**Hand-over note: visit to the bomb disposal unit**

They need a tracked, radio-controlled bomb disposal robot with an arm, a gripper and cameras, so that nobody has to walk up to a suspect object. We expect to build 100 a year.

**Getting there**
- It passes a gap 520 mm wide and climbs a 150 mm kerb.
- It drives at 2 km/h.
- Two people lift it from the van. They want 56 kg, ready to run.
- It works outdoors in rain and mud.

**Handling**
- The gripper works up to 1,000 mm ahead of the robot's front end.
- It lifts 16 kg at 250 mm ahead of the front end, and 7 kg at full reach.
- It also works to either side without moving the tracks, which could disturb the scene.
- It holds objects up to 180 mm wide, and unscrews a cap without letting go.
- A load must not drop when power fails.
- The operator must be able to look all round, and see the gripper at work.

**Power**
- It runs from two batteries that they already stock: sealed lead, 12 V 10 Ah, 151 x 65 x 111 mm, plus terminals.
- One charge lasts a two-hour mission with pauses. They also want to know how long it lasts at a steady 110 W.
- They charge in the van, so ventilation must satisfy EN 62485-2.

**Fittings**
- Accessories clamp to MIL-STD-1913 rails on the arm.
- The arm carries two 24 V tool circuits. No single fault may make either one live.

**Our means**
We have sheet metal, machining, welding, assembly and electronics benches. Regular suppliers do castings, forgings, extrusions, plastic and rubber moulding, printed parts, composites, gears, heat treatment, coatings and circuit boards.

## Design

**What tips it over**

The 16 kg load weighs 157 N, and the robot may weigh only 56 kg. Strength is therefore not the first question; balance is. A load 1,000 mm ahead of the front end lies far beyond the last wheel on the ground, and the 520 mm gap keeps the tracks close together.

I start with the tracks. A low, flat track can't climb 150 mm without flippers, and two more drives like the track motors add nearly 5 kg. I choose a wedge instead: four wheels on the ground at 228 mm pitch, and a sprocket raised to 176 mm, above the kerb's edge. The track centres are 344 mm apart, with a hull 240 mm wide between them.

The arm must work sideways with the tracks still, so it stands on a turret. I put its axis 139 mm behind the front ground wheels. A turret further back sets its own weight back a little, but a load at a given point ahead of the nose keeps its lever about the front wheels, and the arm must be longer.

**Reach without a long forearm**

The lower link is 350 mm and the forearm 523 mm. The middle of the jaws lies 271 mm beyond the wrist. Stretched out, that reaches about 870 mm ahead of the nose, which is too short. A forearm 133 mm longer would do, but 16 kg close in, with the forearm level, would then put 157 N x 0.93 m = 146 N m on the elbow, against 125 N m now. I make the forearm telescopic, with 250 mm of stroke, and lift 16 kg only with it drawn in.

A 40 x 36 mm stainless tube slides in a 48 x 42 mm aluminium one. It runs dry, because grease would hold grit. The front shoes are bronze and the rear ones acetal. The outer tube's floor runs on as a lip and carries the lower front shoe, so the loaded shoes still stand 99 mm apart at full stroke. Without the lip they would be 59 mm apart, and the payload's force on the rear shoe would rise about 1.8 times. A Tr10x2 lead screw moves the slide. I estimate 400 N at most, and the drive is rated 480 N.

**One worm set for four joints**

Turret, shoulder, elbow and wrist share one worm and one bought bronze wheel, in two hub lengths: module 2, 38 teeth, 50 mm centres, rated 80 N m.

- **Wrist:** 16 kg needs 157 N x 0.271 m = 43 N m at the middle of the jaws and 157 N x 0.316 m = 50 at their tips, or about 51 with the head. A 66:1 gearhead would give only 45, so the wrist has the turret's motor with 86:1, which is slower. The drive gives 58.
- **Elbow:** 125 N m from the load and about 32 from forearm and head make 157. The drive gives 168.
- **Shoulder:** I estimate 143 N m within the permitted loads. The drive gives 215.
- **Turret:** on a 10° cross slope the arm asks for less than 30 N m. The drive gives 58.

At the shoulder, 215 N m straight on the wheel would be 2.7 times its rating. A larger worm set would need a larger housing, and its own bearings and motor flange. Instead, a planetary stage sits beside the wheel at shoulder and elbow: sun 27 teeth, ring 69, ratio 3.56. At 92% efficiency the shoulder's wheel then carries 215 / (3.56 x 0.92) = 66 N m.

The worm's lead angle is 4.8°, which I don't trust to lock when greased. The shoulder and elbow motors therefore have spring-applied brakes.

The turret turns on a sealed crossed roller bearing with a static moment rating of 700 N m, against the shoulder's 260 N m peak. Its plate is 7075, 8 mm thick at the rim and 12 mm from the shaft's flange to the shoulder's foot. Two 7075 bars, 10 mm thick, and a cross piece form the lower link.

**Turning without twisting wires**

Unscrewing a cap needs endless roll. A jaw motor ahead of the roll joint would need a slip ring. I leave both motors in the head and pass the jaw screw through the hollow roll spindle. The screw's nut closes two parallelograms, so the jaws stay nearly parallel, and they open to 200 mm. At 270 N of grip and a friction of 0.6, the pads hold 2 x 0.6 x 270 = 324 N, twice the weight of 16 kg. The cranked finger links are only 6 mm thick, so they are cut from 450 HB wear steel.

**Tracks that carry their own motors**

Each 200 W right-angle motor lies between its track's side plates and leaves the hull to batteries, electronics and the turret gearbox. Its 17 N m on a pitch radius of 55.7 mm pulls 305 N. At 575°/s the track runs 0.559 m/s, or 2.01 km/h; 560°/s would give only 1.96. The belt is a bought T10 timing belt rated for 3 kN, with 40 bonded rubber cleats. The rear wheel turns in a sliding fork, and a jack screw behind a side window tensions the belt.

**How 100 a year shapes the pieces**

Most pieces are cut from stock. The gearbox housings are milled from 6061 blocks; castings would need four patterns and still the same boring. Side plates are laser-cut, then their bearing seats are milled in one set-up. The hull is a folded 3 mm channel with screwed end walls. Cleats are the exception: 8,000 a year justify a press mould. The ring gears are broached last, from plate already hardened to 32 HRC, so no quench distorts them. Motors, belts, bearings, worm wheels, cameras and radio are bought.

**Batteries, wires and the tool circuits**

The batteries stand at the rear, behind a sealed bulkhead that parts them from contactor and motors. Two low inlets in the hull's right side and two high outlets in the lid's left give 1.6 cm² each way, where EN 62485-2 asks for 1.3.

Two cables leave the deck in a slack coil for the turret, follow the left link bar and plug into the forearm. Inside the sliding tube the wires lie in a rolling loop. The coils of the tool relays take their supply only through a key on the deck and a switch set from the console, on a core of its own.

**Assembly and service**

The hull is fitted out open, then the two tracks are bolted on. The deck follows with turret and shoulder already built up, then batteries, arm, rack and mast. For a battery change, four thumb screws free the lid, which lifts, slides forward past the rack's posts and comes out to the right. One screw releases the box over the shoulder motor. The turret gearbox is the awkward one, because the deck must come off.

**Against the brief**

- **Gap of 520 mm:** met, 464 mm over the handle posts.
- **Mass of 56 kg:** missed. My weight list comes to about 61 kg, of which the tracks are 23. Two people then lift 300 N each, by a folding handle on each side with 42 mm for the fingers. The batteries must go in after the lift, which leaves 61 - 6.6 = 54.4 kg; will the unit accept that? Their screwed bar and loose spade terminals must then become a catch and a plug.
- **2 km/h:** met by calculation at 24 V and rated pull, 2.01 km/h; the speed on nearly empty batteries is to be timed.
- **150 mm kerb:** to be tested.
- **Reach of 1,000 mm:** met, about 1,115 mm with the arm level.
- **16 kg at 250 mm:** the balance is met by calculation on level ground, to about 290 mm, at 75% of the tipping load. The wrist's 58 N m also hold the load at the tips of the jaws, with the hand level. The elbow isn't shown to be strong enough: with the forearm level and the load at the middle of the jaws it has only 7% in hand, on estimated weights and efficiencies. Its torque must be measured before release; if it falls short, the gearhead needs a higher ratio.
- **7 kg at full reach:** missed. The shoulder could lift it, but the robot would tip at about 5.5 kg. It may carry 7 kg to about 670 mm ahead of the nose, and 4 kg at full reach. The front ground wheels must stand further forward, by a distance to be worked out against the kerb and against steering: the tracks already stand on 3 x 228 = 684 mm, twice the distance between their centres.
- **Work to either side:** met, 90° each way, with smaller loads: 7 kg to 720 mm from the turret's axis.
- **Load held without power:** missed at wrist and turret. Shoulder and elbow have brakes, and the jaw screw locks itself. Wrist, roll, slide and turret have no brakes and rely on friction in their gears or screw, so they must be tested with 16 kg. As I don't trust the worm, wrist and turret need brakes too, with room for longer motors; so do roll and slide, if they slip under that load. At the wrist the loom enters the slide just behind the motor, so its port and its rolling loop have to move.
- **180 mm objects:** met, the jaws open to 200 mm. At 180 mm the links pass on only 0.125 / 0.154 = 81% of the grip, by the nut's travel per mm of opening, so 16 kg at that width is to be tested.
- **Unscrewing without letting go:** to be tested. The roll has no end stop, but the jaw motor must follow it, or the screw would open or close the jaws.
- **View:** met. The mast camera pans a full turn, and a second camera watches the gripper.
- **Two hours:** to be tested. I count on 160 Wh at this discharge rate, which is two hours at a mean of 80 W. A steady 110 W leaves about 1.4 hours, because the cells then give a little less.
- **Stock batteries:** met at their nominal size: the frame's opening is 151.8 x 130.8 mm for a pair of 151 x 130, with 124 mm of height under the lid for 111 plus terminals. That leaves 0.8 mm for the cases' tolerance, so the unit's stock is to be measured.
- **EN 62485-2:** the vent area is met by calculation. The standard wants opposite walls, so the inlets are in the hull's right side and the outlets in the lid's left; the lid's front is only 65 mm from the charging socket. They are only 79 mm apart in height, so the exchange of air is to be tested. Their distance from the switches is to be checked: the nearest, the arming switch, is about 140 mm from an outlet.
- **Rails:** met, two on the forearm, 21.2 mm wide with slots at 10 mm pitch.
- **Tool circuits:** missed. One welded contact gets past key and switch, and one short to 24 V gets past any relay in the supply wire. Each circuit needs a relay in its supply and another in its return, separately driven and checked. Other single faults are to be tested.
- **Rain and mud:** to be tested. The battery vents are open louvres, two of them close beside the right track, and the lead screw lies bare when the slide is out. One inlet clogged with mud leaves 0.8 cm² of the 1.3 needed for charging, so the inlets need a splash guard.

Slopes are the main weakness. At its load limits the robot would tip at 5° to 9° ahead and 3° to 4° abeam. Two moment sensors under the deck are there to let the controller shorten the reach, but the tilt sensor it also needs isn't in the model yet, and that software is still to be written. It must be proven on slopes, with loads and the robot roped, before release. Without a limit, the short peaks of the shoulder's motor would put about 100 N m on a wheel rated 80, and those of the turret's and the wrist's 95. Current limits therefore hold the shoulder to 260 N m, which puts 260 / (3.56 x 0.92) = 79 N m on its wheel, and turret and wrist to 80. They are set on the bench, by the torque measured at each joint. Motor lengths are to be confirmed with the suppliers.

**Open points**

None of these changes is in the model that follows.

- **Hold up its release:** brakes, tool relays, the vents' distance from the switches, battery catch and plug, front wheels, elbow torque, inlet guard, tilt sensor, slope software, the unit's answer on the batteries.

design.py (build123d, millimetres) builds the pieces and their assembly, and ends with product, the parts list, where each made piece names the folder of its shop programs. Part 1 of 6:

FILE: design.py
"""Tracked EOD robot with turret, telescopic arm, gripper and mast camera."""
import functools
import math
from contextlib import contextmanager

from build123d import *


# ---------------------------------------------------------------- materials and finishes
AL, AL_SHEET, AL_HARD = "aluminium 6061-T6", "aluminium 5052-H32", "aluminium 7075-T6"
STEEL, STAINLESS, STAINLESS_BAR = "alloy steel 42CrMo4", "stainless steel 304", "stainless steel 303"
BRONZE, ACETAL, HARD_PLATE, GEAR_STEEL = "phosphor bronze", "acetal (POM)", "wear steel 450 HB", "case-hardening steel 16MnCr5"
OLIVE, BLACK, BLACK_PAINT, BLACK_PLASTIC, BRIGHT = "#484a43 paint", "black anodised", "#2a2a2d paint", "black plastic", "stainless steel"
TRACK_RUBBER = "#484643 rubber"

# ---------------------------------------------------------------- screws and bearings
# Screws are stainless A4-80 and, but for the thumb screws, set with medium thread locker. Fixed seams, gearbox covers and screws through the tub take liquid sealant, and cable bushes are potted with it.
PITCH = {2: 0.4, 3: 0.5, 4: 0.7, 5: 0.8, 6: 1.0, 8: 1.25, 12: 1.0, 12.7: 0.907, 16: 1.0}
BNC_THREAD, GLAND_HOLE, GLAND_H, GLAND_GRIP = 12.7, 12.2, 20, 7  # 1/2-28 UNEF; hole, height and middle of an M12x1.5 gland to EN 62444
CLEARANCE = {2: 2.4, 3: 3.4, 4: 4.5, 5: 5.5, 6: 6.6, 8: 9.0}
CAP, BUTTON, SUNK, HEX, GRUB = "ISO4762", "ISO7380", "ISO10642", "ISO4017", "ISO4026"
CAP_HEAD = {2: 3.8, 3: 5.5, 4: 7, 5: 8.5, 6: 10, 8: 13}
HEX_HEAD, NUTS = {6: (10, 4), 8: (13, 5.3)}, {3: (5.5, 2.4), 8: (13, 6.8)}
BEARINGS = {  # bore, outside, width, outside of the inner ring, grams
    "6808": (40, 52, 7, 44.4, 33), "6906": (30, 47, 9, 36.4, 45), "7902": (15, 28, 7, 19.4, 16),
    "6810": (50, 65, 7, 55, 52), "6805": (25, 37, 7, 28.8, 22), "688": (8, 16, 5, 10.6, 4)}
JOURNAL_D = {number: round(sizes[0] + (0.01 if sizes[0] > 10 else 0.006), 3) for number, sizes in BEARINGS.items()}  # k5 to m5
SEAT_D = {number: round(sizes[1] - (0.02 if sizes[1] > 30 else 0.01), 2) for number, sizes in BEARINGS.items()}  # M7 to N7
LEAD_IN, WASHER_T, CLINCH_HOLE = 0.5, 0.5, 10.5

# ---------------------------------------------------------------- track frames (X forward, Y up, Z to the right)
GAUGE = 344
AXLE_HEIGHT, WHEEL_PITCH, WHEEL_R = 54, 228, 35
WHEELS = [(k * WHEEL_PITCH, AXLE_HEIGHT) for k in range(4)]
BELT_W, BELT_T, BELT_PITCH, BELT_TOOTH, BELT_TOOTH_W, BELT_CORD = 71, 3.5, 10, 2.5, (5.3, 3.5), 3.42  # T10 to DIN 7721
BELT_TEETH, SPROCKET_TEETH, CLEATS = 195, 35, 40
NOSE, NOSE_R = (801.4, 176), round(SPROCKET_TEETH * BELT_PITCH / (2 * math.pi) - BELT_CORD, 2)
CLEAT_H, CLEAT_FOOT, CLEAT_TOP, CLEAT_TOP_W, CLEAT_START = 13, 22.5, 14, 50, 19.5
TOP_RUN = math.degrees(math.atan2(NOSE[1] - AXLE_HEIGHT, NOSE[0]) + math.asin((NOSE_R - WHEEL_R) / math.dist(NOSE, WHEELS[0])))
FRAME_IN, PLATE_T = 30, 6
FRAME_OUT = FRAME_IN + PLATE_T
PLATE_INSET, PLATE_ARCHES = 1.5, (27, 39, 39)
RAMP = math.degrees(math.atan2(NOSE[1] - AXLE_HEIGHT, NOSE[0] - WHEELS[-1][0]) - math.asin((NOSE_R - WHEEL_R) / math.dist(NOSE, WHEELS[-1])))
RAMP_RELIEF, RAMP_INSET = (32, 142), 15  # a step's edge that presses with 275 N bends the free belt in by 11 mm
SPROCKET_RIM, SPROCKET_GAP, SPROCKET_RADII = (17, 27), (6, 3.4), (1.4, 0.8)  # T10 gap: width and depth, radii at root and tip
PLATE_POCKETS, POCKET_DEPTH = [((270, 415), (50, 98)), ((495, 585), (50, 108)), ((620, 745), (92, 110))], 3
WHEEL_SEAT, REAR_SEAT, WAIST_D = 27.5, 20, 28
DISC_AT, DISC_T, DISC_BOLTS = 40, 5, [(-13.5, 0), (13.5, 0)]
WHEEL_DISC_D, NOSE_DISC_D, DISC_HOLE_D = 100, 124, 13
FRAME_BOLTS = [(78, 91), (339, 113), (603, 90)]
WINDOW, WINDOW_SIZE = (124, 70), (26, 42)
ACCESS, ACCESS_SIZE, ACCESS_TILT = (631, 143), (204, 58), -1.5
ACCESS_SCREWS = [(x, y) for x in (-84, 0, 84) for y in (-23.5, 23.5)]
TRACK_MOTOR_END, TRACK_MOTOR_Y, BEVEL_X, TRACK_MOTOR_SCREWS, DRIVE_HEX = 596, 141, 768, [(720, 131), (720, 151)], 14
JACK_Y, JACK_BLOCK_X, JACK_FACES, JACK_L, JACK_TRAVEL = 64, 100, (92, 111), 60, (-4, 6)
JACK_DOWELS = [(100, 54), (100, 74)]
BRIDGE_X, BRIDGE_SCREWS, SPIGOT_D = (44, 66), [(55, 54), (55, 74)], 46
FORK_HALF, SPACER_D, SPACER_PILOT = FRAME_IN - 0.3, 16, 1.5
STRIP_X, STRIP_T, STRIP_SCREWS = (150, 700), 12, [(x, -7.8) for x in (190, 410, 520, 630)]
STRIP_FIXED, STRIP_RIDING, STRIP_SLOT = STRIP_SCREWS[1:2], STRIP_SCREWS[:1] + STRIP_SCREWS[2:], (7, 3.2, 7)  # the slots' length, width and depth
GUIDES_AT, GUIDE_SIZE, GUIDE_SCREWS = (61, 729), (28, 42), [(-5, -7), (5, -7)]
HANDLE, HANDLE_SPAN, HANDLE_DROP, HANDLE_D, HANDLE_BEND, HANDLE_OFF, HANDLE_TIP = (404, 141), 106, 31, 8, 12, 15, 5
POST_D, POST_L, POST_SLOT, HANDLE_PIN = 15, 24, 8.6, (3, 14)
SCRAPER, SCRAPER_TILT, SCRAPER_T, SCRAPER_SCREWS = (142, 37), 6.5, 2, [(-10, 0), (-42, 0)]
SCRAPER_LEGS, SCRAPER_JOG, SCRAPER_R, SCRAPER_W, SCRAPER_STEP = (63, 14, 34), 40, 2, (14, 28), 51

# ---------------------------------------------------------------- hull (the product's frame)
HULL_X, HULL_HALF, HULL_Z, TUB_T, TUB_R = (-25, 660), 120, 60, 3, 4
HULL_IN, FLOOR = HULL_HALF - TUB_T, HULL_Z + TUB_T
DECK_UNDER, DECK = 151, 156
WALL_T, WALLS_X, BULKHEAD_X = 10, (-20, 655), 195
WALL_SIDE_Z, WALL_FLOOR_Y = (82, 124), (-70, 70)
RAIL, RAIL_Y, RAIL_SCREWS_X = 12, 111, (10, 150, 290, 430, 630)
DECK_SCREWS = [(x, s * RAIL_Y) for x in (135, 244, 320, 410, 480, 615) for s in (-1, 1)]
DECK_END_SCREWS = [(x, y) for x in WALLS_X for y in (-60, 60)]
EYES = [(-10, s * RAIL_Y) for s in (-1, 1)]
MOTOR_LEAD, GROMMET_D = (-66, -15), 12
BATTERY, BATTERY_X, PAD_T, BATTERY_POSTS = (151, 65, 111), 97, 3, [(80, -73), (80, 73)]
BATTERY_TABS, BATTERY_FRAME_T, UNIT_SIZE = (40, 20), 8, (96, 52, 24)
ARM_PLUG_L, ANGLED_PLUG = 78, (36, 28)
HATCH, LID_SIZE, LID_TOP, LID_EAR_T = (170, 164), (184, 186), 193, 7
LID_WAY = [(0, 0, 53), (115, 0, 0), (0, -260, 0)]
LID_GRIP = ((-35, 35), (163, 177), 4)  # a finger hold in each end
LID_REBATE, PANEL_REBATE, REBATE_DEPTH, GASKET_W, GASKET_T = (180, 184), (160, 186), 2, 5, 3
VENTS_X, INLET_Z, OUTLET_Z = (125, 152), 100, 179
BULKHEAD_WEB, BULKHEAD_GLANDS, FUSE_SCREW, FUSE_LEAD = 3, [(22, 120), (-78, 120)], (88, 0), (24, 18, 1)
KEY_SWITCH, GAUGE_R, GAUGE_ANGLES, GAUGE_SIZE = (300, 78), 68, (180, 270), (30, 16, 6)
LID_KNOBS, FOOT_KNOB = [(178, s * RAIL_Y) for s in (-1, 1)], (57.5, 178)
PANEL_X, PANEL_SIZE, PANEL_T = 284, (164, 204), 3
PANEL_TOP = DECK + PANEL_T
PANEL_SCREWS = [(PANEL_X + x, y) for x in (-72, 0, 72) for y in (-96, 96)]
AERIAL_SOCKETS, MAST_SOCKET, CHARGE_SOCKET = [(216, -68), (216, 50)], (242, 79), (254, -64)
MAIN_SWITCH, BREAKER = (300, -68), (345, -76)
SWITCH_PLATE, SWITCH_PLATE_TOP = ((235, 325), (-91, -44)), PANEL_TOP + PANEL_T
SWITCH_PLATE_SCREWS = [(241, -85), (275, -50), (319, -85)]
BLOCK_X, BLOCK_Y, BLOCK_TOP, DECK_SOCKETS_Y, DECK_SOCKET_Z = (230, 258), (-42, 66), 197, (42, 12, -18), 182
BLOCK_SCREWS = [(244, BLOCK_Y[0] + 4), (244, BLOCK_Y[1] - 4)]
BOARD_T, BOARD_Z = 1.6, HULL_Z + 10
CONTROL_AT, CONTROL_SIZE, CONTROL_HOLES = (290, -3), (160, 94), [(x, y) for x in (-75, 0, 75) for y in (-42, 42)]
DRIVER_AT, DRIVER_SIZE, DRIVER_HOLES = (300, -76), (170, 38), [(-80, 13), (0, 13), (80, 13)]
RADIO_AT, POWER_AT, UNIT_FEET = (270, 74), [(438, -10), (438, -74)], [(-42, 0), (42, 0)]
POWER_SOCKETS, RADIO_SOCKETS, SOCKET_H = [(-40, -12), (-40, 12), (28, -12), (28, 12)], [(36, 0), (-14, -12), (4, 12)], 4

# ---------------------------------------------------------------- worm gearbox (X to the motor, Y to the worm, Z the joint's axis)
WORM_MODULE, WHEEL_TEETH, WORM_CENTRES, WORM_HELIX = 2, 38, 50, 4.8
WHEEL_W, WHEEL_D, THROAT_R = 14, 81, 18
WORM_LEAD = math.pi * WORM_MODULE / math.cos(math.radians(WORM_HELIX))
WORM_PITCH_R = WORM_CENTRES - WHEEL_TEETH * WORM_LEAD / (2 * math.pi)
WORM_TIP_R, WORM_ROOT_R, WORM_HALF, WORM_SEATS, WORM_BACKLASH = 13.8, 9.4, 14, (-22, 27), 0.2
WORM_GAP = WORM_LEAD / 2 - 2 * (WORM_PITCH_R - WORM_ROOT_R) * math.tan(math.radians(20))
MOTOR_FACE, MOTOR_SHAFT_D, MOTOR_PILOT_D, KEY_W, KEY_TOP = 46, 8, 14, 3, 5.4
FLANGE_D, FLANGE_NOSE, FLANGE_SCREW_X, MOTOR_CIRCLE_R = 37, 28, 40, 10.5
WORM_SEAT_D, FAR_JOURNAL_D = BEARINGS["7902"][1] + 0.02, BEARINGS["7902"][0] - 0.02  # sliding fits: both outer rings, and the far inner ring
BOX_FACE, BOX_HALF, BASE_HALF, BOX_TOP, LOBE_R = 54, 21, 25, 74, 52
WHEEL_ROOM_D, CAP_D, CAP_STEP, SEAT_IN, SEAT_OUT, SEAT_HOLE_D = 82.4, 84, 14, 10, 19, 41
HUB_NECK_D, HUB_D, HUB_Z, HUB_POCKET, HUB_CIRCLE_R = 34, 50, (28, 34), 26, 20
JOINT_HEX, JOINT_HEX_D, HUB_HEX, HUB_HEX_D, HEX_PRESS, HEX_LEAD_IN = 22, 24.4, 14, 15.8, 0.03, 1.4  # across flats and corners
PRESSURE_DISC_T, ADJUSTERS = 4, {"turret": 16, "shoulder": 20, "elbow": 8, "wrist": 8}  # lengths of the M8 set screws that take up the worm's end play
ADJUSTER_TIP = WORM_SEATS[0] - BEARINGS["7902"][2] - PRESSURE_DISC_T
CARTRIDGE_BORES = [(FLANGE_D, FLANGE_NOSE, True), (30, WORM_SEATS[0], False), (WORM_SEAT_D, ADJUSTER_TIP - 0.5, True)]  # diameter, floor, is a seat
WORM_BORES = [(FLANGE_D + 1, MOTOR_FACE, False)] + CARTRIDGE_BORES  # the wider mouth leads the flange in and keeps its seat clear of the tube's weld
SHOULDER_BORES = [(43, MOTOR_FACE - 0.5, False)] + CARTRIDGE_BORES
SENSOR_D, SENSOR_T, SENSOR_SCREWS, COVER_T = 64, 5, [(0, -28), (0, 28)], 2
SHOULDER_STACK = [(42, 44), (38, 64), (39, 18)]  # diameter and length of gearhead, motor and brake
ELBOW_STACK = [(32, 43), (30, 72), (28, 25), (22, 20)]  # gearhead, motor, brake and encoder
WRIST_STACK, HEAD_STACK, TILT_STACK = [(32, 34), (30, 42)], [(28, 28), (26, 34)], [(25, 22), (23, 28)]  # gearhead and motor
SENSOR_LEAD, SENSOR_LEAD_D = (8, 22), 4  # the way of the shoulder sensor's lead through cap and housing

# ---------------------------------------------------------------- planetary stage behind the worms of shoulder and elbow (module 1, Z to the left)
SUN_TEETH, PLANET_TEETH, PLANETS, PLANET_BACKLASH, PLANET_Z = 27, 21, 6, 0.04, (7.5, 17.5)
RING_TEETH, ORBIT_R = SUN_TEETH + 2 * PLANET_TEETH, (SUN_TEETH + PLANET_TEETH) / 2
PLANET_RATIO = 1 + RING_TEETH / SUN_TEETH
RING_D, RING_LUG_R, RING_LUG_D, RING_ADDENDUM, RING_PLAY = 76, 35, 12, 0.85, 0.08
PLANET_BUSH, SUN_BUSH, BUSH_PLAY, END_PLAY = (10, 12, 10), (16, 18, 25), 0.04, 0.2  # bore, outside, length
CARRIER_D, CARRIER_SEAT, BOSS_D, BOSS_FACE = 60, 23, 73, 31.3
LINK_DOWEL_D = {1: 5.02, -1: 5.05}  # the right link bar slides onto two dowels at each hub, the left one onto six

# ---------------------------------------------------------------- turret, shoulder and lower link
TURRET_X, TURRET_D, TURRET_Z = 545, 228, (158, 166)
SLEW, SLEW_SPLIT, SLEW_CIRCLES_R, SLEW_PILOT, SLEW_HEADS = (35, 95, 15), 60, (22.5, 41.5), 2, 4.4  # bore, outside, width
TURRET_FLANGE_D, TURRET_PILOT, TURRET_SENSOR = 58, 2, 15
PLINTH, PLINTH_TOP = [((0, 0), 40), ((40, -45), 15), ((96, -18), 12), ((96, 18), 12), ((40, 45), 15)], 170  # the circles that its outline wraps
SHOULDER = (596, 245)
SHOULDER_FOOT, SHOULDER_NOSE, SHOULDER_CROWN, SHOULDER_ROUND = SHOULDER[1] - PLINTH_TOP, -54, -47, 42
TAIL_END, TAIL_TOP, TAIL_CROWN, TAIL_FOOT = 178, -5, -26, SHOULDER[1] - TURRET_Z[1]
TAIL_STEP, TAIL_WALL, TAIL_RELIEF = 95, 3, 0.3  # the motor box rests on the plate's rim and clears the plinth
SHOULDER_BOLTS = [(x, z) for x in (-39, 12) for z in (-18, 18)]
TAIL_BOLT, TAIL_PILLAR_L, TAIL_DOWELS, TAIL_FLOOR = (26, 12), 120, [(BOX_FACE, -6, z) for z in (-12, 12)], SHOULDER_FOOT - TAIL_WALL
TAIL_GLAND, TAIL_PORT, LAMP_PORT, BUMPERS = (150, 16), (74, 12), (150, 16), [(10, -16), (154, 0)]
SHOULDER_COVER_SCREWS = [(-36, -30), (-48, 12), (-40, 32), (-48, 68), (40, -28), (46, 70)]
TAIL_COVER_SCREWS = [(64, -1), (103, 75.5), (171, 0), (171, 74)]
LAMP_AT, LAMP_Z, LAMP_FOOT, LAMP_SCREWS = (568, 78), 219, 27, [(-16, 0), (16, 0)]
LINK, LINK_ANGLE, LINK_IN, LINK_T, LINK_END_R, LINK_HALF = 350, 22.7, 32, 10, 28, (25, 21)
CROSS_AT, CROSS_TILT, CROSS_SIZE, CROSS_BOLTS = (-142, 3), 24, (54, 12), [(-18, 0), (18, 0)]
LINK_POCKETS = [(-70, -34), (-110, -76), (-242, -174), (-318, -248)]
LINK_CLAMPS, TAIL_CLAMP, CLAMP_T, CABLE_D, CABLE_SPACING = [(-190, 0), (-306, 0)], (110, 58), 11, 7, 18
COIL, COIL_R = (377, 200), 35
TIE_MOUNTS = [((530, -72, FLOOR), (0, 0, 1)), ((530, 72, FLOOR), (0, 0, 1)), ((270, -HULL_IN, 112), (0, 1, 0)), ((415, -HULL_IN, 124), (0, 1, 0))]
DECK_TIE_MOUNTS = [(385, 0), (418, -28)]

# ---------------------------------------------------------------- forearm (X along it from the elbow, Y up, Z to the right)
FOREARM, FOREARM_ANGLE, COVER_END, SEAM, STROKE = 523, 11.6, 149, 374, 250
TUBE, TUBE_WALL = (48, 42), 2  # both box sections are drawn to order
INNER, INNER_WALL, INNER_X, INNER_NOTCH = (40, 36), 1.5, (55, 464), (82, 52, 66)  # the notch's end and its two edges
LIP_END, LIP_TOP, LIP_ROOT_R, LIP_GAP = 414, 41, 12, 0.5  # the outer tube's floor runs on past the seam, behind the wrist cover
SHOE_L, SHOE_PEG_D, SHOE_SCREWS_Z = 10, 6, (-14, 14)
PACKERS_X = {1: (396, 459), -1: (421, 459)}  # above and below the inner tube
FRONT_SHOE_X = {1: SEAM - SHOE_L / 2, -1: LIP_END - SHOE_L / 2}
REAR_SHOES_X = {s: (INNER_X[0] + SHOE_L / 2, x - SHOE_L - STROKE) for s, x in FRONT_SHOE_X.items()}  # the second meets the front shoe and ends the stroke
RAILS_X, RAIL_L, RAIL_STUDS = (66, 458), 55, (0, 20)
RAIL_HALF, RAIL_SLOTS = [(7.8, 0), (7.8, 3.55), (10.6, 6.35), (10.6, 6.85), (8.05, 9.4)], (5.3, 3, 10)  # MIL-STD-1913
WIRE_PORT, NECK_PORT, BLOCK_PORT, SENSOR_PORT = (61, 59.5), (394, 51), (53, -32), (47, -27.5)
COLLARS_X, WIRE_CORNER, COLLAR_EYE_D, COLLAR_LEAD_IN = (102, 156), (64.2, -12.2), 5.3, 0.8
ANCHOR_X, ANCHOR_EYE, ANCHOR_EYE_D = 219, (11.5, 3.6), 4.2
PLUG_BLOCK_X, PLUG_BLOCK_Y, PLUG_BLOCK_Z = (114, 182), (8, 68), -72
PLUG_BLOCK_STUDS, PLUG_LID_SCREWS = [(126, 47), (147, 56), (171, 48)], [(132, 11), (170, 11), (132, 65), (170, 65)]
ARM_SOCKETS = [(27, -61), (52, -61)]
SPINDLE_AT, SPINDLE_SCREWS, SLIDE_MOTOR_D, SLIDE_MOTOR_L, LEAD_SCREW_L = (31, -37.5), [(-9.5, 0), (9.5, 0)], 24, 100, 266
SPINDLE_NOSE, SPINDLE_PIN, SPINDLE_PIN_AT = 5, (2.5, 10), 2  # ahead of the slide motor's face
GUARD, GUARD_X = (13, 11), (195, 447)  # outside and bore
SIDE_BOX_X, SIDE_BOX_Y, SIDE_BOX_Z = (185, 455), (16, 64), (-21.6, -48)
SIDE_BOX_STUDS = [(382, 49), (381, 57), (434, 43), (434, 55)]
SIDE_LID_SCREWS = [(189, 59), (189, 45), (451, 60), (451, 20)]
PEG_AT, PEG = (292, 52), (16, 45)
TUBE_PLUG, FLOOR_PLUGS_X = (260, 68), (148, 226)
ARM_BOARD_AT, TOP_SOCKET, SPARE_SOCKET, TERMINALS_AT = (286, 40), (374, -37), (326, -37), (236, 42)

# ---------------------------------------------------------------- head and gripper (X along the tool)
WRIST_ANGLE, ROLL_ANGLE, TOOL_Z = 3, -2, -61
HEAD_X, HEAD_Y, HEAD_Z, HEAD_WALL, ROLL_FRONT = (-50, 28), (-35, 58), (-32, -88), 8, 70
ROLL_BOLTS = [(y, z) for y in (HEAD_Y[0] + 4, HEAD_Y[1] - 4) for z in (-42, -80)]
HEAD_COVER_SCREWS = [(x, y) for x in (8, -20) for y in (HEAD_Y[0] + 4, HEAD_Y[1] - 4)]
GRIPPER_CAMERA, GRIPPER_CAMERA_SCREWS = (28, 70), [(-19, 0), (-7, 0)]
HEAD_COVER_T, HEAD_GLAND, HEAD_PORT = 3, (-6, 15), (-8, -80)
ROLL_GEAR_W, ROLL_BACKLASH, ROLL_HUB_SCREW_X, COLLAR_X, JAW_THREAD_X = 9, 0.06, 42.5, (73, 76), 102
THRUST_BEARING = (12, 21, 5)
PALM_SCREWS = [(-17.5, 0), (17.5, 0)]
ROLL_TEETH, ROLL_CENTRES, ROLL_GEAR_X, ROLL_SEATS = (20, 48), 34, 29.5, (48, 63)
SMALL_PILOT_D, SMALL_MOTOR_SCREWS, MOTOR_PLATE_SCREWS = 11, [(-10, 0), (10, 0)], [(-19, 44), (19, 44), (-19, 27), (19, 27)]
PALM_X, PALM_NOSE, PALM_HALF, FINGER_PIVOT, FINGER_OFFSET = 78, 105, 9, (86, 25), (14, -15)
KNEE, KNEE_WEB, KNEE_R, FINGER_END, FINGER_W, FINGER_T, PUSH_AT = (33, 49), 7, 10, (141, 15), 9, 6, 30
PUSH_L, PUSH_T, NUT_X, NUT_HALF, NUT_PIN, PIN_D, PLAY = 36, 3, (-8.8, 5), 6, 10, 4, 0.1
JAW_GAP, JAW_OPENING, JAW_L, JAW_HALF, JAW_SCREW_END, JAW_FORK = 62, 200, 89, 15, 154, (34, 7, 6)
JAW_PAD, JAW_HEEL, TOE_IN = (28, 2), 56, 2.5  # the faces lean in by what the links give at 150 N

# ---------------------------------------------------------------- rack, mast and camera
RACK_X, RACK_Y, RACK_TOP, RACK_D, RACK_BAR_D, RACK_WALL = (12, 103), 105, 405, 13, 10, 1.5
RACK_BAR_Z, RACK_RAILS_Y, RACK_FOOT_Z = 397, (-55, 48), 164
FOOT_X, FOOT_Y, FOOT_TOP, FOOT_SCREWS_X = (2, 113), (94, 118), 194, (32, 83)
AERIAL_BAR_SCREWS_X, FOOT_CLIPS, TOP_CLIP = (58, 84), [(-36, 169), (36, 169)], (0, 107, FOOT_TOP)
AERIALS = [((RACK_X[0], -129), 204, 490), ((32, 26), 406, 420)]  # place, height of the mount, length
MAST, MAST_Z, PAN_Z, MAST_D, MAST_WALL = (148, RACK_Y), (252, 357), (345, 412), 48, 4
MAST_CLAMP_Z, MAST_SCREWS_Z, CAP_CLIP = (285, 335), (295, 325), (9, 5.5, 10)
DRUM_Z, TILT_RISE, YOKE_R, YOKE_IN, YOKE_T = 442, 83, 27, 33, 6
PAN_ANGLE, TILT_ANGLE, CAMERA, PULLEY_R = -25, 30, (100, 48, 62), 12
PAN_CIRCLE_R, ZOOM_SCREWS_X, DRUM_CAP_SCREWS = 26.5, (-18, 18), [(0, -17.5), (0, 17.5)]
CAP_PORT_ANGLE, CAMERA_PORT, WINDOW_BORES = 130, (8, 12), [(32.2, 2), (28, 5)]
TILT_LIMITS, TILT_STOP_R, TILT_GROOVE = (-110, 70), 18, (4, 3.5)
CAMERA_LID_SCREWS = [(x, z) for x in (-40, 40) for z in (-27.5, 27.5)]

X, Y, Z = Vector(1, 0, 0), Vector(0, 1, 0), Vector(0, 0, 1)
CUT, STANDING = Mode.SUBTRACT, (Align.CENTER, Align.CENTER, Align.MIN)
SIDES = (1, -1)


# ================================================================ modelling helpers
def polar(r, angle, centre=(0, 0)):
    return centre[0] + r * math.cos(math.radians(angle)), centre[1] + r * math.sin(math.radians(angle))


def ring(r, count, start=0):
    return [polar(r, start + 360 * k / count) for k in range(count)]


def at_z(points, z):
    return [(x, y, z) for x, y in points]


def carried(place, points):
    """Points of a tilted or shifted pattern, in the plane of the piece."""
    return [tuple((place * Pos(*p)).position)[:2] for p in points]


def facing(point, out):
    """A place whose Z axis points along out."""
    out = Vector(out)
    return Plane(point, x_dir=Y if abs(out.X) > 0.999 else X - out * out.X, z_dir=out).location


def middle(span):
    return (span[0] + span[1]) / 2


PIECES = {}
features = {"holes": [], "lead_ins": [], "drilled": True}


def register(name, entry, build):
    """Lists a piece. Its solid carries its holes, lead-ins and turned section for the shop; drilled=False leaves the first two out."""
    PIECES[name] = entry

    @functools.cache
    def make(drilled=True):
        features.update(holes=[], lead_ins=[], profile=None, drilled=drilled)
        part = build()
        part.label, part.holes, part.lead_ins, part.profile = name, features["holes"], features["lead_ins"], features["profile"]
        return part
    make.piece = name
    return make


def made(name, material, finish=None, **more):
    return lambda build: register(name, {"folder": name.lower().replace(" ", "_"), "material": material, "finish": finish or material, **more}, build)


def bought(name, sold_as, finish=None, grams=None, **more):
    return lambda build: register(name, {"bought": sold_as, **({"finish": finish} if finish else {}), **({"grams": grams} if grams else {}), **more}, build)


def threads(points, out, m, depth, male=False):
    return [{"male": male, "d": m, "pitch": PITCH[m], "from": Vector(p), "to": Vector(p) - out * depth} for p in points]


def block(xs, ys, zs, r=0, along=Axis.Z, mode=Mode.ADD):
    """A block between three pairs of faces, with its edges along one axis rounded."""
    with BuildPart(mode=Mode.PRIVATE) as tool:
        with Locations((middle(xs), middle(ys), middle(zs))):
            Box(*(abs(b - a) for a, b in (xs, ys, zs)))
        if r:
            fillet(tool.edges().filter_by(along), r)
    add(tool.part, mode=mode)


def boss(d, span, at=(0, 0), along=Z, mode=Mode.ADD):
    """A cylinder over a span of one axis; at gives the other two coordinates."""
    centre = list(at)
    centre.insert([X, Y, Z].index(along), middle(span))
    with Locations(facing(centre, along)):
        Cylinder(d / 2, abs(span[1] - span[0]), mode=mode)


def bore(d, span, at=(0, 0), along=Z):
    boss(d, span, at, along, CUT)


def seat_bore(d, mouth, floor, at=(0, 0)):
    """A bore along Z with a lead-in at its mouth."""
    out = Z if mouth > floor else -Z
    bore(d, (mouth, floor), at)
    features["lead_ins"].append(dict(at=Vector(*at, mouth), out=out, d=d, hollow=True))
    if features["drilled"]:
        with Locations(facing((*at, mouth), -out)):
            Cone(d / 2 + LEAD_IN, d / 2, LEAD_IN, align=STANDING, mode=CUT)


def pin_boss(d, tip, root, at):
    """A pin along Z with a lead-in at its tip."""
    out, lead_in = Z if tip > root else -Z, LEAD_IN * features["drilled"]
    boss(d, (tip - out.Z * lead_in, root), at)
    features["lead_ins"].append(dict(at=Vector(*at, tip), out=out, d=d, hollow=False))
    if lead_in:
        with Locations(facing((*at, tip), -out)):
            Cone(d / 2 - lead_in, d / 2, lead_in, align=STANDING)


def slab(sketch, span, mode=Mode.ADD, plane=Plane.XY):
    extrude(plane.offset(min(span)) * sketch, abs(span[1] - span[0]), dir=plane.z_dir, mode=mode)


def hexagon(across_flats, span, mode=Mode.ADD):
    with BuildSketch(mode=Mode.PRIVATE) as section:
        RegularPolygon(across_flats / math.sqrt(3), 6)
    slab(section.sketch, span, mode)


def hexagon_flats(across_flats, span):
    """Mills a round shaft to a hexagon that is tight in a broached hole of that size."""
    with BuildSketch(mode=Mode.PRIVATE) as waste:
        Circle(across_flats)
        RegularPolygon((across_flats + HEX_PRESS) / math.sqrt(3), 6, mode=CUT)
    slab(waste.sketch, span, CUT)


def outline(*corners):
    """A polygon of corners (x, y) or (x, y, radius)."""
    points = [c[:2] for c in corners]
    area = sum(a[0] * b[1] - a[1] * b[0] for a, b in zip(points, points[1:] + points[:1]))
    with BuildSketch(mode=Mode.PRIVATE) as shape:
        Polygon(*(points if area > 0 else points[::-1]), align=None)
        for corner in corners:
            if len(corner) > 2:
                fillet(shape.vertices().sort_by_distance((*corner[:2], 0))[0], corner[2])
    return shape.sketch


def normals(circles):
    """For circles (centre, r) taken anticlockwise: the outward angle of the tangent that leaves each."""
    return [math.degrees(math.atan2(q[1] - p[1], q[0] - p[0]) - math.acos((r - s) / math.dist(p, q)))
            for (p, r), (q, s) in zip(circles, circles[1:] + circles[:1])]


def wrap(*circles):
    """The shape that a taut band makes round circles."""
    leave = normals(circles)
    with BuildSketch(mode=Mode.PRIVATE) as shape:
        with BuildLine():
            for k, (p, r) in enumerate(circles):
                q, s = circles[(k + 1) % len(circles)]
                ThreePointArc(*(polar(r, leave[k - 1] + f * ((leave[k] - leave[k - 1]) % 360), p) for f in (0, 0.5, 1)))
                Line(polar(r, leave[k], p), polar(s, leave[k], q))
        make_face()
    return shape.sketch


def turned(*corners):
    """Revolves a section of corners (diameter, z) or (diameter, z, chamfer) about Z."""
    points, section = [Vector(c[0] / 2, c[1]) for c in corners], []
    for k, (p, corner) in enumerate(zip(points, corners)):
        section += [p + (q - p).normalized() * corner[2] for q in (points[k - 1], points[(k + 1) % len(points)])] if len(corner) > 2 else [p]
    features["profile"] = [(p.X, p.Y) for p in section]
    revolve(Plane.XZ * outline(*features["profile"]), Axis.Z)


def drill(points, out, d, depth, blind=False, tap=0, thread=0, sink=0, counterbore=None, ream=False):
    """Holes into the face that looks along out."""
    features["holes"] += [dict(at=Vector(p), out=Vector(out), d=d, depth=depth, blind=blind, tap=tap, thread=thread, sink=sink, counterbore=counterbore, ream=ream) for p in points]
    if not features["drilled"]:
        return
    r = (tap if tap and not blind else d) / 2
    mouth = [(r, 0)]
    if sink:
        mouth = [(sink / 2, 0), (r, r - sink / 2)]
    elif counterbore or tap and blind:
        wide, deep = counterbore or (tap, thread)
        mouth = [(wide / 2, 0), (wide / 2, -deep), (r, -deep)]
    tool = revolve(Plane.XZ * outline((0, 0), *mouth, (r, -depth), (0, -depth - 0.6 * r * blind)), Axis.Z, mode=Mode.PRIVATE)
    with Locations(*(facing(p, out) for p in points)):
        add(tool, mode=CUT)


def tapped(points, out, m, depth, through=False):
    drill(points, out, round(m - PITCH[m], 2), depth if through else depth + 2 * PITCH[m], blind=not through, tap=m, thread=depth)


def clear(points, out, m, depth, sunk=False, counterbore=0):
    drill(points, out, CLEARANCE[m], depth, sink=2.24 * m * sunk, counterbore=(CAP_HEAD[m] + 0.5, counterbore) if counterbore else None)


def involute(module, teeth, backlash, helix=0):
    """Teeth of 20 degrees: pitch radius, base radius, and the angle of half a tooth at any radius."""
    slant = math.cos(math.radians(helix))
    pitch_r, pressure = module * teeth / slant / 2, math.atan(math.tan(math.radians(20)) / slant)
    base = pitch_r * math.cos(pressure)

    def half(r):
        roll = math.acos(min(base / r, 1))
        return math.degrees(math.pi / teeth / 2 - backlash / pitch_r / 2 + math.tan(pressure) - pressure - math.tan(roll) + roll)
    return pitch_r, base, half


def gear_outline(module, teeth, backlash, addendum=1, dedendum=1.25):
    """The first tooth lies on +X."""
    pitch_r, base, half = involute(module, teeth, backlash)
    root, tip = pitch_r - dedendum * module, pitch_r + addendum * module
    flank = (max(base, root), pitch_r, tip)
    with BuildSketch(mode=Mode.PRIVATE) as shape:
        with BuildLine():
            for k in range(teeth):
                a = 360 * k / teeth
                for s in SIDES:
                    ThreePointArc(*(polar(r, a + s * half(r)) for r in flank))
                    if root < base:
                        Line(polar(root, a + s * half(root)), polar(base, a + s * half(base)))
                Line(polar(tip, a - half(tip)), polar(tip, a + half(tip)))
                Line(polar(root, a + half(root)), polar(root, a + 360 / teeth - half(root)))
        make_face()
    return shape.sketch


def cut_teeth(teeth, backlash, span):
    """Spur teeth of module 1 in a turned blank."""
    with BuildSketch(mode=Mode.PRIVATE) as waste:
        Circle(teeth)
        add(gear_outline(1, teeth, backlash), mode=CUT)
    slab(waste.sketch, span, CUT)


# ================================================================ standard parts
@functools.cache
def screw(kind, m, length):
    name = {CAP: "Cap screw", BUTTON: "Button screw", SUNK: "Countersunk screw", HEX: "Hex bolt", GRUB: "Set screw"}[kind]

    @bought(f"{name} M{m}x{length}", f"{kind} M{m}x{length}", BRIGHT)
    def make():
        tip = [(0, -length), (m, -length, 0.1 * m)]
        top = {CAP: m, BUTTON: 0.55 * m}.get(kind, 0)
        with BuildPart() as part:
            if kind == CAP:
                turned(*tip, (m, 0), (CAP_HEAD[m], 0), (CAP_HEAD[m], top, 0.1 * m), (0, top))
            elif kind == BUTTON:
                turned(*tip, (m, 0), (1.9 * m, 0), (1.9 * m, 0.08 * m), (1.6 * m, 0.3 * m), (0.8 * m, top), (0, top))
            elif kind == SUNK:
                turned(*tip, (m, -0.62 * m), (2.24 * m, 0), (0, 0))
            else:
                turned(*tip, (m, 0), (0, 0))
            if kind == HEX:
                hexagon(HEX_HEAD[m][0], (0, HEX_HEAD[m][1]))
            else:
                hexagon({CAP: 0.8, GRUB: 0.5}.get(kind, 0.62) * m, (top - 0.4 * m, top), CUT)
        return part.part
    return make


@functools.cache
def bearing(number):
    inside, outside, width, split, grams = BEARINGS[number]
    sold_as = {"6808": "sealed ball bearing 6808-2RS C3 40x52x7", "6906": "sealed ball bearing 6906-2RS C3 30x47x9", "6810": "sealed ball bearing 6810-2RS C3 50x65x7",
               "7902": "angular contact ball bearing 7902 15x28x7"}.get(number, f"BEARING {number}")

    def race(name, d0, d1, share):
        @bought(f"Bearing {number} {name} ring", sold_as, "steel", round(grams * share))
        def make():
            with BuildPart() as part:
                turned((d0, 0), (d1, 0), (d1, width), (d0, width))
            return part.part
        return make
    return race("outer", split, outside, 0.65), race("inner", inside, split, 0.35)


@functools.cache
def hex_nut(m):
    @bought(f"Nut M{m}", f"ISO4032 M{m}", BRIGHT)
    def make():
        across, height = NUTS[m]
        with BuildPart() as part:
            hexagon(across, (0, height))
            bore(m, (0, height))
        return part.part
    return make


@functools.cache
def dowel(d, length):
    @bought(f"Dowel {d}x{length}", f"ISO2338 {d}x{length}", BRIGHT)  # m6, tight in a reamed hole of its size
    def make():
        with BuildPart() as part:
            turned((0, 0), (d, 0, 0.1 * d), (d, length, 0.1 * d), (0, length))
        return part.part
    return make


@functools.cache
def plain_bush(inside, outside, length):
    @bought(f"Plain bush {inside}x{length}", f"PTFE-lined wrapped bush ISO 3547, {inside}x{outside}x{length}", "bronze", round(outside * length / 45))
    def make():
        with BuildPart() as part:
            turned((inside, 0), (outside + 0.03, 0, 0.3), (outside + 0.03, length, 0.3), (inside, length))
        return part.part
    return make


@bought("Washer M3", "ISO7089 M3", BRIGHT)
def make_washer():
    with BuildPart() as part:
        turned((3.2, 0), (7, 0), (7, WASHER_T), (3.2, WASHER_T))
    return part.part


@bought("Clinch nut", "self-clinching nut M8", BRIGHT, 4, threads=threads([(0, 0, 6)], Z, 8, 8.3))
def make_clinch_nut():
    with BuildPart() as part:
        turned((8, -2.3), (CLINCH_HOLE + 0.04, -2.3), (CLINCH_HOLE + 0.04, 0), (12.7, 0), (12.7, 6, 0.5), (8, 6))
    return part.part


@bought("Clinch stud", "STUD M3x8", BRIGHT)
def make_clinch_stud():
    with BuildPart() as part:
        turned((0, 0), (3, 0), (3, 8, 0.3), (0, 8))
    return part.part


@bought("Board standoff", "STANDOFF M3x10")
def make_board_standoff():
    with BuildPart() as part:
        turned((3, 0), (4.2, 0), (4.2, 10), (3, 10))
    return part.part


@bought("Pin clip", "DIN6799 3.2", "blackened steel")
def make_pin_clip():
    with BuildPart() as part:
        turned((3.2, 0), (7, 0), (7, 0.6), (3.2, 0.6))
        block((0, 4), (-1.3, 1.3), (0, 0.6), mode=CUT)
    return part.part


# ================================================================ track frames
TOP_LINE = Pos(*polar(WHEEL_R, 90 + TOP_RUN, WHEELS[0])) * Rot(0, 0, TOP_RUN)  # the tooth tips of the upper run
RAMP_LINE = Pos(*polar(WHEEL_R, RAMP - 90, WHEELS[-1])) * Rot(0, 0, RAMP)  # and of the climbing run
ACCESS_PLACE = Pos(*ACCESS) * Rot(0, 0, ACCESS_TILT)
HULL_LEAD, = carried(ACCESS_PLACE, [MOTOR_LEAD])
SCRAPER_PLACE = Pos(*SCRAPER) * Rot(0, 0, SCRAPER_TILT)
HANDLE_POSTS = [(HANDLE[0] + s * HANDLE_SPAN / 2, HANDLE[1]) for s in SIDES]


def belt_circles(grow):
    return (NOSE, NOSE_R + grow), (WHEELS[0], WHEEL_R + grow), (WHEELS[-1], WHEEL_R + grow)


def belt_stations(count, start=0):
    """Evenly spaced places on the belt's cord line, X outward, from the top of the nose wheel rearward."""
    circles = belt_circles(BELT_CORD)
    leave, legs = normals(circles), []
    for k, (p, r) in enumerate(circles):
        (q, s), turn = circles[(k + 1) % 3], (leave[(k + 1) % 3] - leave[k]) % 360
        legs += [(math.dist(polar(r, leave[k], p), polar(s, leave[k], q)), p, r, leave[k], False), (math.radians(turn) * s, q, s, leave[k], True)]
    step, run, places = sum(leg[0] for leg in legs) / count, start, []
    for length, centre, r, angle, curved in legs:
        while run < length - 1e-6:
            places.append(Pos(*centre) * Rot(0, 0, angle + math.degrees(run / r) * curved) * Pos(r, 0 if curved else run))
            run += step
        run -= length
    return places


@bought("Track", "endless timing belt T10-1950, 71 wide, with aramid tension cords and a 3.5 mm back, working pull 3 kN", TRACK_RUBBER, 700, material="rubber CR")
def make_track():
    root, tip = (w / 2 for w in BELT_TOOTH_W)
    tooth = [(BELT_TOOTH - BELT_CORD, -root), (-BELT_CORD, -tip), (-BELT_CORD, tip), (BELT_TOOTH - BELT_CORD, root)]
    outside, inside = wrap(*belt_circles(BELT_TOOTH + BELT_T)), outline(*(p for place in belt_stations(BELT_TEETH) for p in carried(place, tooth)))
    with BuildPart() as part:
        slab(outside - inside, (-BELT_W / 2, BELT_W / 2))
    return part.part


@made("Cleat", "rubber NR", TRACK_RUBBER)
def make_cleat():
    """Hot-bonded to the belt's buffed back; the whole pull of a track shears one bond with 0.3 MPa."""
    with BuildPart() as part:
        for height, size in ((0, (BELT_W - 1, CLEAT_FOOT)), (1, (BELT_W - 1.2, CLEAT_FOOT - 0.5)), (CLEAT_H, (CLEAT_TOP_W, CLEAT_TOP))):
            with BuildSketch(Plane.XY.offset(height)):
                Rectangle(*size)
        loft(ruled=True)
        fillet(part.edges().group_by(Axis.Z)[-1], 1.5)
    return part.part


def side_plate(s):
    span, face, out, low = (s * FRAME_IN, s * FRAME_OUT), s * FRAME_OUT, Z * s, AXLE_HEIGHT - WHEEL_R + PLATE_INSET
    wedge, (start, stop) = wrap(*belt_circles(-PLATE_INSET)), RAMP_RELIEF
    relief = RAMP_LINE * outline((start - RAMP_INSET, 0), (start, RAMP_INSET, 10), (stop, RAMP_INSET, 10), (stop + RAMP_INSET, 0))
    with BuildPart() as part:
        with BuildSketch(mode=Mode.PRIVATE) as shape:
            add(wedge)
            for (x, _), crown in zip(WHEELS, PLATE_ARCHES):
                rise, half_chord = crown - low, WHEEL_PITCH / 2 - 16
                r = (half_chord ** 2 + rise ** 2) / (2 * rise)
                with Locations((x + WHEEL_PITCH / 2, crown - r)):
                    Circle(r, mode=CUT)
            add(relief, mode=CUT)
            with Locations((middle(JACK_TRAVEL), AXLE_HEIGHT)):
                SlotCenterToCenter(JACK_TRAVEL[1] - JACK_TRAVEL[0], SPIGOT_D + 0.4, mode=CUT)  # tensioning slot
            with Locations(WINDOW):
                RectangleRounded(*WINDOW_SIZE, 5, mode=CUT)
            with Locations(ACCESS_PLACE):
                RectangleRounded(150, 32, 10, mode=CUT)
                with Locations(MOTOR_LEAD):
                    Circle(9, mode=CUT)
        slab(shape.sketch, span)
        for xs, ys in PLATE_POCKETS:
            block(xs, ys, (s * FRAME_IN, s * (FRAME_IN + POCKET_DEPTH)), 8, mode=CUT)
        for centre in WHEELS[1:] + [NOSE]:
            seat_bore(SEAT_D["6808"], s * FRAME_IN, s * (WHEEL_SEAT + 7), centre)
            bore(48, span, centre)
        for centre in FRAME_BOLTS:
            seat_bore(SPACER_D + 0.2, s * FRAME_IN, s * (FRAME_IN + SPACER_PILOT), centre)
        clear(at_z(FRAME_BOLTS, face), out, 8, PLATE_T)
        clear(at_z(HANDLE_POSTS, s * FRAME_IN), -out, 5, PLATE_T, sunk=True)
        clear(at_z(TRACK_MOTOR_SCREWS + [(JACK_BLOCK_X, JACK_Y)], face), out, 5, PLATE_T, sunk=True)
        clear(at_z(carried(TOP_LINE, STRIP_FIXED), face), out, 3, PLATE_T, sunk=True)
        drill(at_z(carried(TOP_LINE, STRIP_RIDING), face), out, 2.5, PLATE_T, tap=3, thread=PLATE_T, sink=6.72)
        drill(at_z(JACK_DOWELS, face), out, 3.1, PLATE_T)
        guides = [p for x in GUIDES_AT for p in carried(TOP_LINE * Pos(x, 0), GUIDE_SCREWS)]
        tapped(at_z(guides + carried(ACCESS_PLACE, ACCESS_SCREWS) + carried(SCRAPER_PLACE, SCRAPER_SCREWS), face), out, 3, PLATE_T, through=True)
    return part.part


@made("Side plate right", AL, OLIVE)
def make_side_plate_right():
    return side_plate(1)


@made("Side plate left", AL, OLIVE)
def make_side_plate_left():
    return side_plate(-1)


def access_cover(lead_hole):
    (length, height), bulge = ACCESS_SIZE, 14
    with BuildPart() as part:
        with BuildSketch():
            with BuildLine():
                for s in SIDES:
                    x, y = s * (length / 2 - bulge), s * height / 2
                    ThreePointArc((x, -y), (s * length / 2, 0), (x, y))
                    Line((x, y), (-x, y))
            make_face()
        extrude(amount=COVER_T)
        clear(at_z(ACCESS_SCREWS, COVER_T), Z, 3, COVER_T)
        if lead_hole:
            drill(at_z([MOTOR_LEAD], COVER_T), Z, GROMMET_D, COVER_T)
    return part.part


@made("Access cover", AL_SHEET, OLIVE)
def make_access_cover():
    return access_cover(False)


@made("Inner access cover", AL_SHEET, OLIVE)
def make_inner_access_cover():
    return access_cover(True)

def wheel(seat):
    """A drum that runs on the belt's teeth, with a journal at each end for a bearing and a guide disc."""
    half = [(14, DISC_AT), (JOURNAL_D["6808"], DISC_AT, LEAD_IN), (JOURNAL_D["6808"], seat), (44, seat), (44, seat - 1), (2 * WHEEL_R, seat - 1, 1), (2 * WHEEL_R, seat - 14), (WAIST_D, seat - 14)]
    with BuildPart() as part:
        turned(*half, *[(c[0], -c[1], *c[2:]) for c in half[::-1]])
        for s in SIDES:
            tapped(at_z(DISC_BOLTS, s * DISC_AT), Z * s, 6, 13)
    return part.part


@made("Road wheel", AL, BLACK)
def make_road_wheel():
    return wheel(WHEEL_SEAT)


@made("Rear wheel", AL, BLACK)
def make_rear_wheel():
    return wheel(REAR_SEAT)


@made("Sprocket", AL, BLACK)
def make_sprocket():
    """The gaps have the belt's straight flanks; twelve teeth on two rims bear the peak pull of 450 N with 0.8 MPa."""
    (inner, outer), (width, depth), tip = SPROCKET_RIM, SPROCKET_GAP, NOSE_R + BELT_TOOTH
    flank = (BELT_TOOTH_W[0] - BELT_TOOTH_W[1]) / 2 / BELT_TOOTH
    half = [(1, width / 2 + flank), (-depth, width / 2 - depth * flank, SPROCKET_RADII[0])]
    gap = outline(*half, *[(c[0], -c[1], *c[2:]) for c in half[::-1]])
    with BuildSketch() as teeth:
        Circle(tip)
        with PolarLocations(tip, SPROCKET_TEETH):
            add(gap, mode=CUT)
        fillet([v for v in teeth.vertices() if math.hypot(v.X, v.Y) > tip - 0.1], SPROCKET_RADII[1])
    waste = Circle(tip + 1) - teeth.sketch
    with BuildPart() as part:
        turned((DRIVE_HEX, inner), (2 * tip, inner), (2 * tip, outer), (44, outer), (44, WHEEL_SEAT),
               (JOURNAL_D["6808"], WHEEL_SEAT), (JOURNAL_D["6808"], DISC_AT, LEAD_IN), (DRIVE_HEX, DISC_AT))
        slab(waste, SPROCKET_RIM, CUT)
        hexagon(DRIVE_HEX + 0.05, (inner, DISC_AT), CUT)
        tapped(at_z(DISC_BOLTS, DISC_AT), Z, 6, 13)
    return part.part


@made("Drive shaft", STAINLESS_BAR)
def make_drive_shaft():
    """Bright hexagon bar to EN 10278, h11 (13.89 to 14.00), in broached holes of D11 (14.05 to 14.16)."""
    with BuildPart() as part:
        turned((0, 0.2 - DISC_AT), (DRIVE_HEX + 3, 0.2 - DISC_AT, 2), (DRIVE_HEX + 3, DISC_AT - 0.2, 2), (0, DISC_AT - 0.2))
        hexagon(DRIVE_HEX, (-DISC_AT, DISC_AT), Mode.INTERSECT)
    return part.part


def disc(d, count):
    with BuildPart() as part:
        with BuildSketch():
            Circle(d / 2)
            with PolarLocations(d / 2 - DISC_HOLE_D, count):
                Circle(DISC_HOLE_D / 2, mode=CUT)
        extrude(amount=DISC_T)
        clear(at_z(DISC_BOLTS, DISC_T), Z, 6, DISC_T)
    return part.part


@made("Wheel disc", AL, BLACK)
def make_wheel_disc():
    return disc(WHEEL_DISC_D, 11)


@made("Nose disc", AL, BLACK)
def make_nose_disc():
    return disc(NOSE_DISC_D, 14)


@made("Frame spacer", AL)
def make_frame_spacer():
    length = 2 * (FRAME_IN + SPACER_PILOT)
    with BuildPart() as part:
        turned((8.5, 0), (SPACER_D, 0, LEAD_IN), (SPACER_D, length, LEAD_IN), (8.5, length))
    return part.part


@made("Hull spacer", AL, BLACK)
def make_hull_spacer():
    """Its flange spreads the track frame's moment over the tub's wall."""
    length = GAUGE / 2 - FRAME_OUT - HULL_HALF
    with BuildPart() as part:
        turned((8.5, 0), (16, 0, LEAD_IN), (16, length - 5), (30, length - 5, LEAD_IN), (30, length, LEAD_IN), (8.5, length))
    return part.part


@made("Tension arm", AL, BLACK)
def make_tension_arm():
    with BuildPart() as part:
        slab(wrap(((0, 0), 32), ((BRIDGE_X[1] - 4, -22), 4), ((BRIDGE_X[1] - 4, 22), 4)), (REAR_SEAT, FORK_HALF))
        boss(SPIGOT_D, (FORK_HALF, FRAME_OUT - 0.5))
        seat_bore(SEAT_D["6808"], REAR_SEAT, REAR_SEAT + 7)
        bore(48, (REAR_SEAT, REAR_SEAT + 7.5))
        bore(BEARINGS["6808"][0] + 1, (REAR_SEAT, FRAME_OUT))
        clear([(middle(BRIDGE_X), y, FORK_HALF) for y in (-20, 0, 20)], Z, 4, FORK_HALF - REAR_SEAT, sunk=True)
    return part.part


@made("Tension bridge", AL)
def make_tension_bridge():
    with BuildPart() as part:
        block(BRIDGE_X, (JACK_Y - 15, JACK_Y + 15), (-REAR_SEAT, REAR_SEAT))
        for s in SIDES:
            tapped(at_z(BRIDGE_SCREWS, s * REAR_SEAT), Z * s, 4, 11.5)
    return part.part


@made("Tension block", AL)
def make_tension_block():
    """The jack screw turns in it and pushes the bridge rearward; head and lock nut lie behind the side window."""
    with BuildPart() as part:
        block(JACK_FACES, (JACK_Y - 15, JACK_Y + 15), (-FRAME_IN, FRAME_IN))
        tapped([(JACK_FACES[1], JACK_Y, 0)], X, 8, JACK_FACES[1] - JACK_FACES[0], through=True)
        for s in SIDES:
            tapped([(JACK_BLOCK_X, JACK_Y, s * FRAME_IN)], Z * s, 5, 12)
            drill(at_z(JACK_DOWELS, s * FRAME_IN), Z * s, 3, 8, blind=True, ream=True)
    return part.part


@made("Slide strip", ACETAL, BLACK_PLASTIC)
def make_slide_strip():
    """Screwed fast near its middle; the other screws are tight in the side plates and ride in slots, so that it is free to grow with heat."""
    length, width, depth = STRIP_SLOT
    with BuildPart() as part:
        block(STRIP_X, (-0.3 - STRIP_T, -0.3), (-FRAME_IN, FRAME_IN))
        with BuildSketch(mode=Mode.PRIVATE) as slots:
            with Locations(*STRIP_RIDING):
                SlotOverall(length, width)
        for s in SIDES:
            slab(slots.sketch, (s * FRAME_IN, s * (FRAME_IN - depth)), CUT)
            tapped(at_z(STRIP_FIXED, s * FRAME_IN), Z * s, 3, 11)
    return part.part


@made("Belt guide", ACETAL, "#2f272c plastic")
def make_belt_guide():
    (width, height), foot = GUIDE_SIZE, -12
    with BuildPart() as part:
        with BuildSketch():
            with BuildLine():
                shoulder = foot + height - 4
                Polyline((-width / 2, shoulder), (-width / 2, foot), (width / 2, foot), (width / 2, shoulder))
                ThreePointArc((width / 2, shoulder), (0, foot + height), (-width / 2, shoulder))
            make_face()
            fillet(vertices().group_by(Axis.Y)[0], 10)  # clears the rear disc when the belt is slackened
        extrude(amount=6)
        clear(at_z(GUIDE_SCREWS, 6), Z, 3, 6, sunk=True)
    return part.part


@made("Scraper", STAINLESS, OLIVE)
def make_scraper():
    """A joggled strip that reaches over the rear disc."""
    (tail, jog, blade), mean = SCRAPER_LEGS, SCRAPER_R + SCRAPER_T / 2
    with BuildPart() as part:
        with BuildLine(Plane.XZ) as path:
            leg = Line((0, SCRAPER_T / 2), (-tail, SCRAPER_T / 2))
            for turn, length in ((-SCRAPER_JOG, jog), (SCRAPER_JOG, blade)):
                bend = JernArc(leg @ 1, leg % 1, mean, turn)
                leg = Line(bend @ 1, bend @ 1 + (bend % 1) * length)
        with BuildSketch(Plane.YZ):
            Rectangle(SCRAPER_W[1], SCRAPER_T, align=(Align.CENTER, Align.MIN))
        sweep(path=path.line)
        for s in SIDES:
            block((-SCRAPER_STEP, 0), (s * SCRAPER_W[0] / 2, s * SCRAPER_W[1]), (0, SCRAPER_T), mode=CUT)
        clear(at_z(SCRAPER_SCREWS, SCRAPER_T), Z, 3, SCRAPER_T)
    return part.part


@made("Handle", STAINLESS, BRIGHT)
def make_handle():
    half = HANDLE_SPAN / 2
    with BuildPart() as part:
        with BuildLine() as path:
            FilletPolyline((-half, HANDLE_TIP), (-half, -HANDLE_DROP), (half, -HANDLE_DROP), (half, HANDLE_TIP), radius=HANDLE_BEND)
        with BuildSketch(Plane((-half, HANDLE_TIP, 0), z_dir=Y)):
            Circle(HANDLE_D / 2)
        sweep(path=path.line)
        for s in SIDES:
            drill([(s * (half + HANDLE_D / 2), 0, 0)], X * s, HANDLE_PIN[0] + 0.1, HANDLE_D)
    return part.part


@made("Handle post", STAINLESS, BRIGHT)
def make_handle_post():
    """The bail hangs in its slot on a pin and swings out until it stands square to the plate, with 42 mm for the fingers."""
    half, stop, tail = POST_SLOT / 2, HANDLE_D / 2, HANDLE_OFF - HANDLE_TIP - 2
    with BuildPart() as part:
        turned((0, 0), (POST_D, 0, LEAD_IN), (POST_D, POST_L, 1), (0, POST_L))
        block((-half, half), (-POST_D, stop), (tail, POST_L + 5), 2.5, Axis.Y, CUT)
        block((-half, half), (-POST_D, POST_D), (tail, HANDLE_OFF + stop), 2.5, Axis.Y, CUT)
        drill([(POST_D / 2, 0, HANDLE_OFF)], X, HANDLE_PIN[0], POST_D, ream=True)
        tapped([(0, 0, 0)], -Z, 5, tail, through=True)
    return part.part


TRACK_MOTOR = "right-angle DC gear motor 24 V 200 W, 96 rpm at 17 N m, 40:1 gearbox of a planetary, a bevel and a spur stage, brake and encoder, hollow hexagon output"


@bought("Track motor", TRACK_MOTOR, BLACK, 2300, threads=[t for s in SIDES for t in threads(at_z(TRACK_MOTOR_SCREWS, s * FRAME_IN), Z * s, 5, 12)])
def make_track_motor():
    with BuildPart() as part:
        boss(56, (TRACK_MOTOR_END, 708), (TRACK_MOTOR_Y, 0), X)
        block((708, 734), (TRACK_MOTOR_Y - 28, TRACK_MOTOR_Y + 28), (-FRAME_IN, FRAME_IN), 4, Axis.X)
        boss(30, (734, BEVEL_X), (TRACK_MOTOR_Y, 0), X)
        slab(wrap((NOSE, 39), ((BEVEL_X, TRACK_MOTOR_Y), 25)), (-16, 16))  # the bevel wheel's shaft crosses the motor's axis
        bore(28, (-16, 16), NOSE)
        for s in SIDES:
            drill(at_z(TRACK_MOTOR_SCREWS, s * FRAME_IN), Z * s, 5, 12)
    return part.part


@bought("Track motor output", TRACK_MOTOR, "steel", 120)
def make_track_motor_output():
    with BuildPart() as part:
        boss(28, (-SPROCKET_RIM[0], SPROCKET_RIM[0]))
        hexagon(DRIVE_HEX + 0.05, (-DISC_AT, DISC_AT), CUT)
    return part.part


@functools.cache
def grommet(wall):
    @bought(f"Grommet for {wall} mm", f"rubber grommet {GROMMET_D} x {wall}, bore 8", "black rubber", 1, material="rubber EPDM")
    def make():
        with BuildPart() as part:
            turned((8, -2), (13.8, -2, 0.8), (13.8, 0), (GROMMET_D, 0), (GROMMET_D, wall), (16, wall), (16, wall + 2, 0.8), (8, wall + 2))
        return part.part
    return make


@functools.cache
def bush(d, wall):
    @bought(f"Cable bush {d}x{wall}", f"barbed push-in grommet for a {d} mm hole in {wall} mm", "black rubber", material="TPE")
    def make():
        with BuildPart() as part:
            turned((d - 2, -wall - 0.7), (d - 0.2, -wall - 0.7), (d + 0.8, -wall), (d, -wall), (d, 0), (d + 2, 0), (d + 2, 1, 0.3), (d - 2, 1))
        return part.part
    return make


@bought("Tie mount", "adhesive cable tie mount 19 x 19", "white plastic", 1, material="PA6")
def make_tie_mount():
    with BuildPart() as part:
        block((-9.5, 9.5), (-9.5, 9.5), (0, 1.5), 2)
        block((-5, 5), (-2.5, 2.5), (0, 5))
        block((-2.6, 2.6), (-3, 3), (1.5, 3.6), mode=CUT)
    return part.part
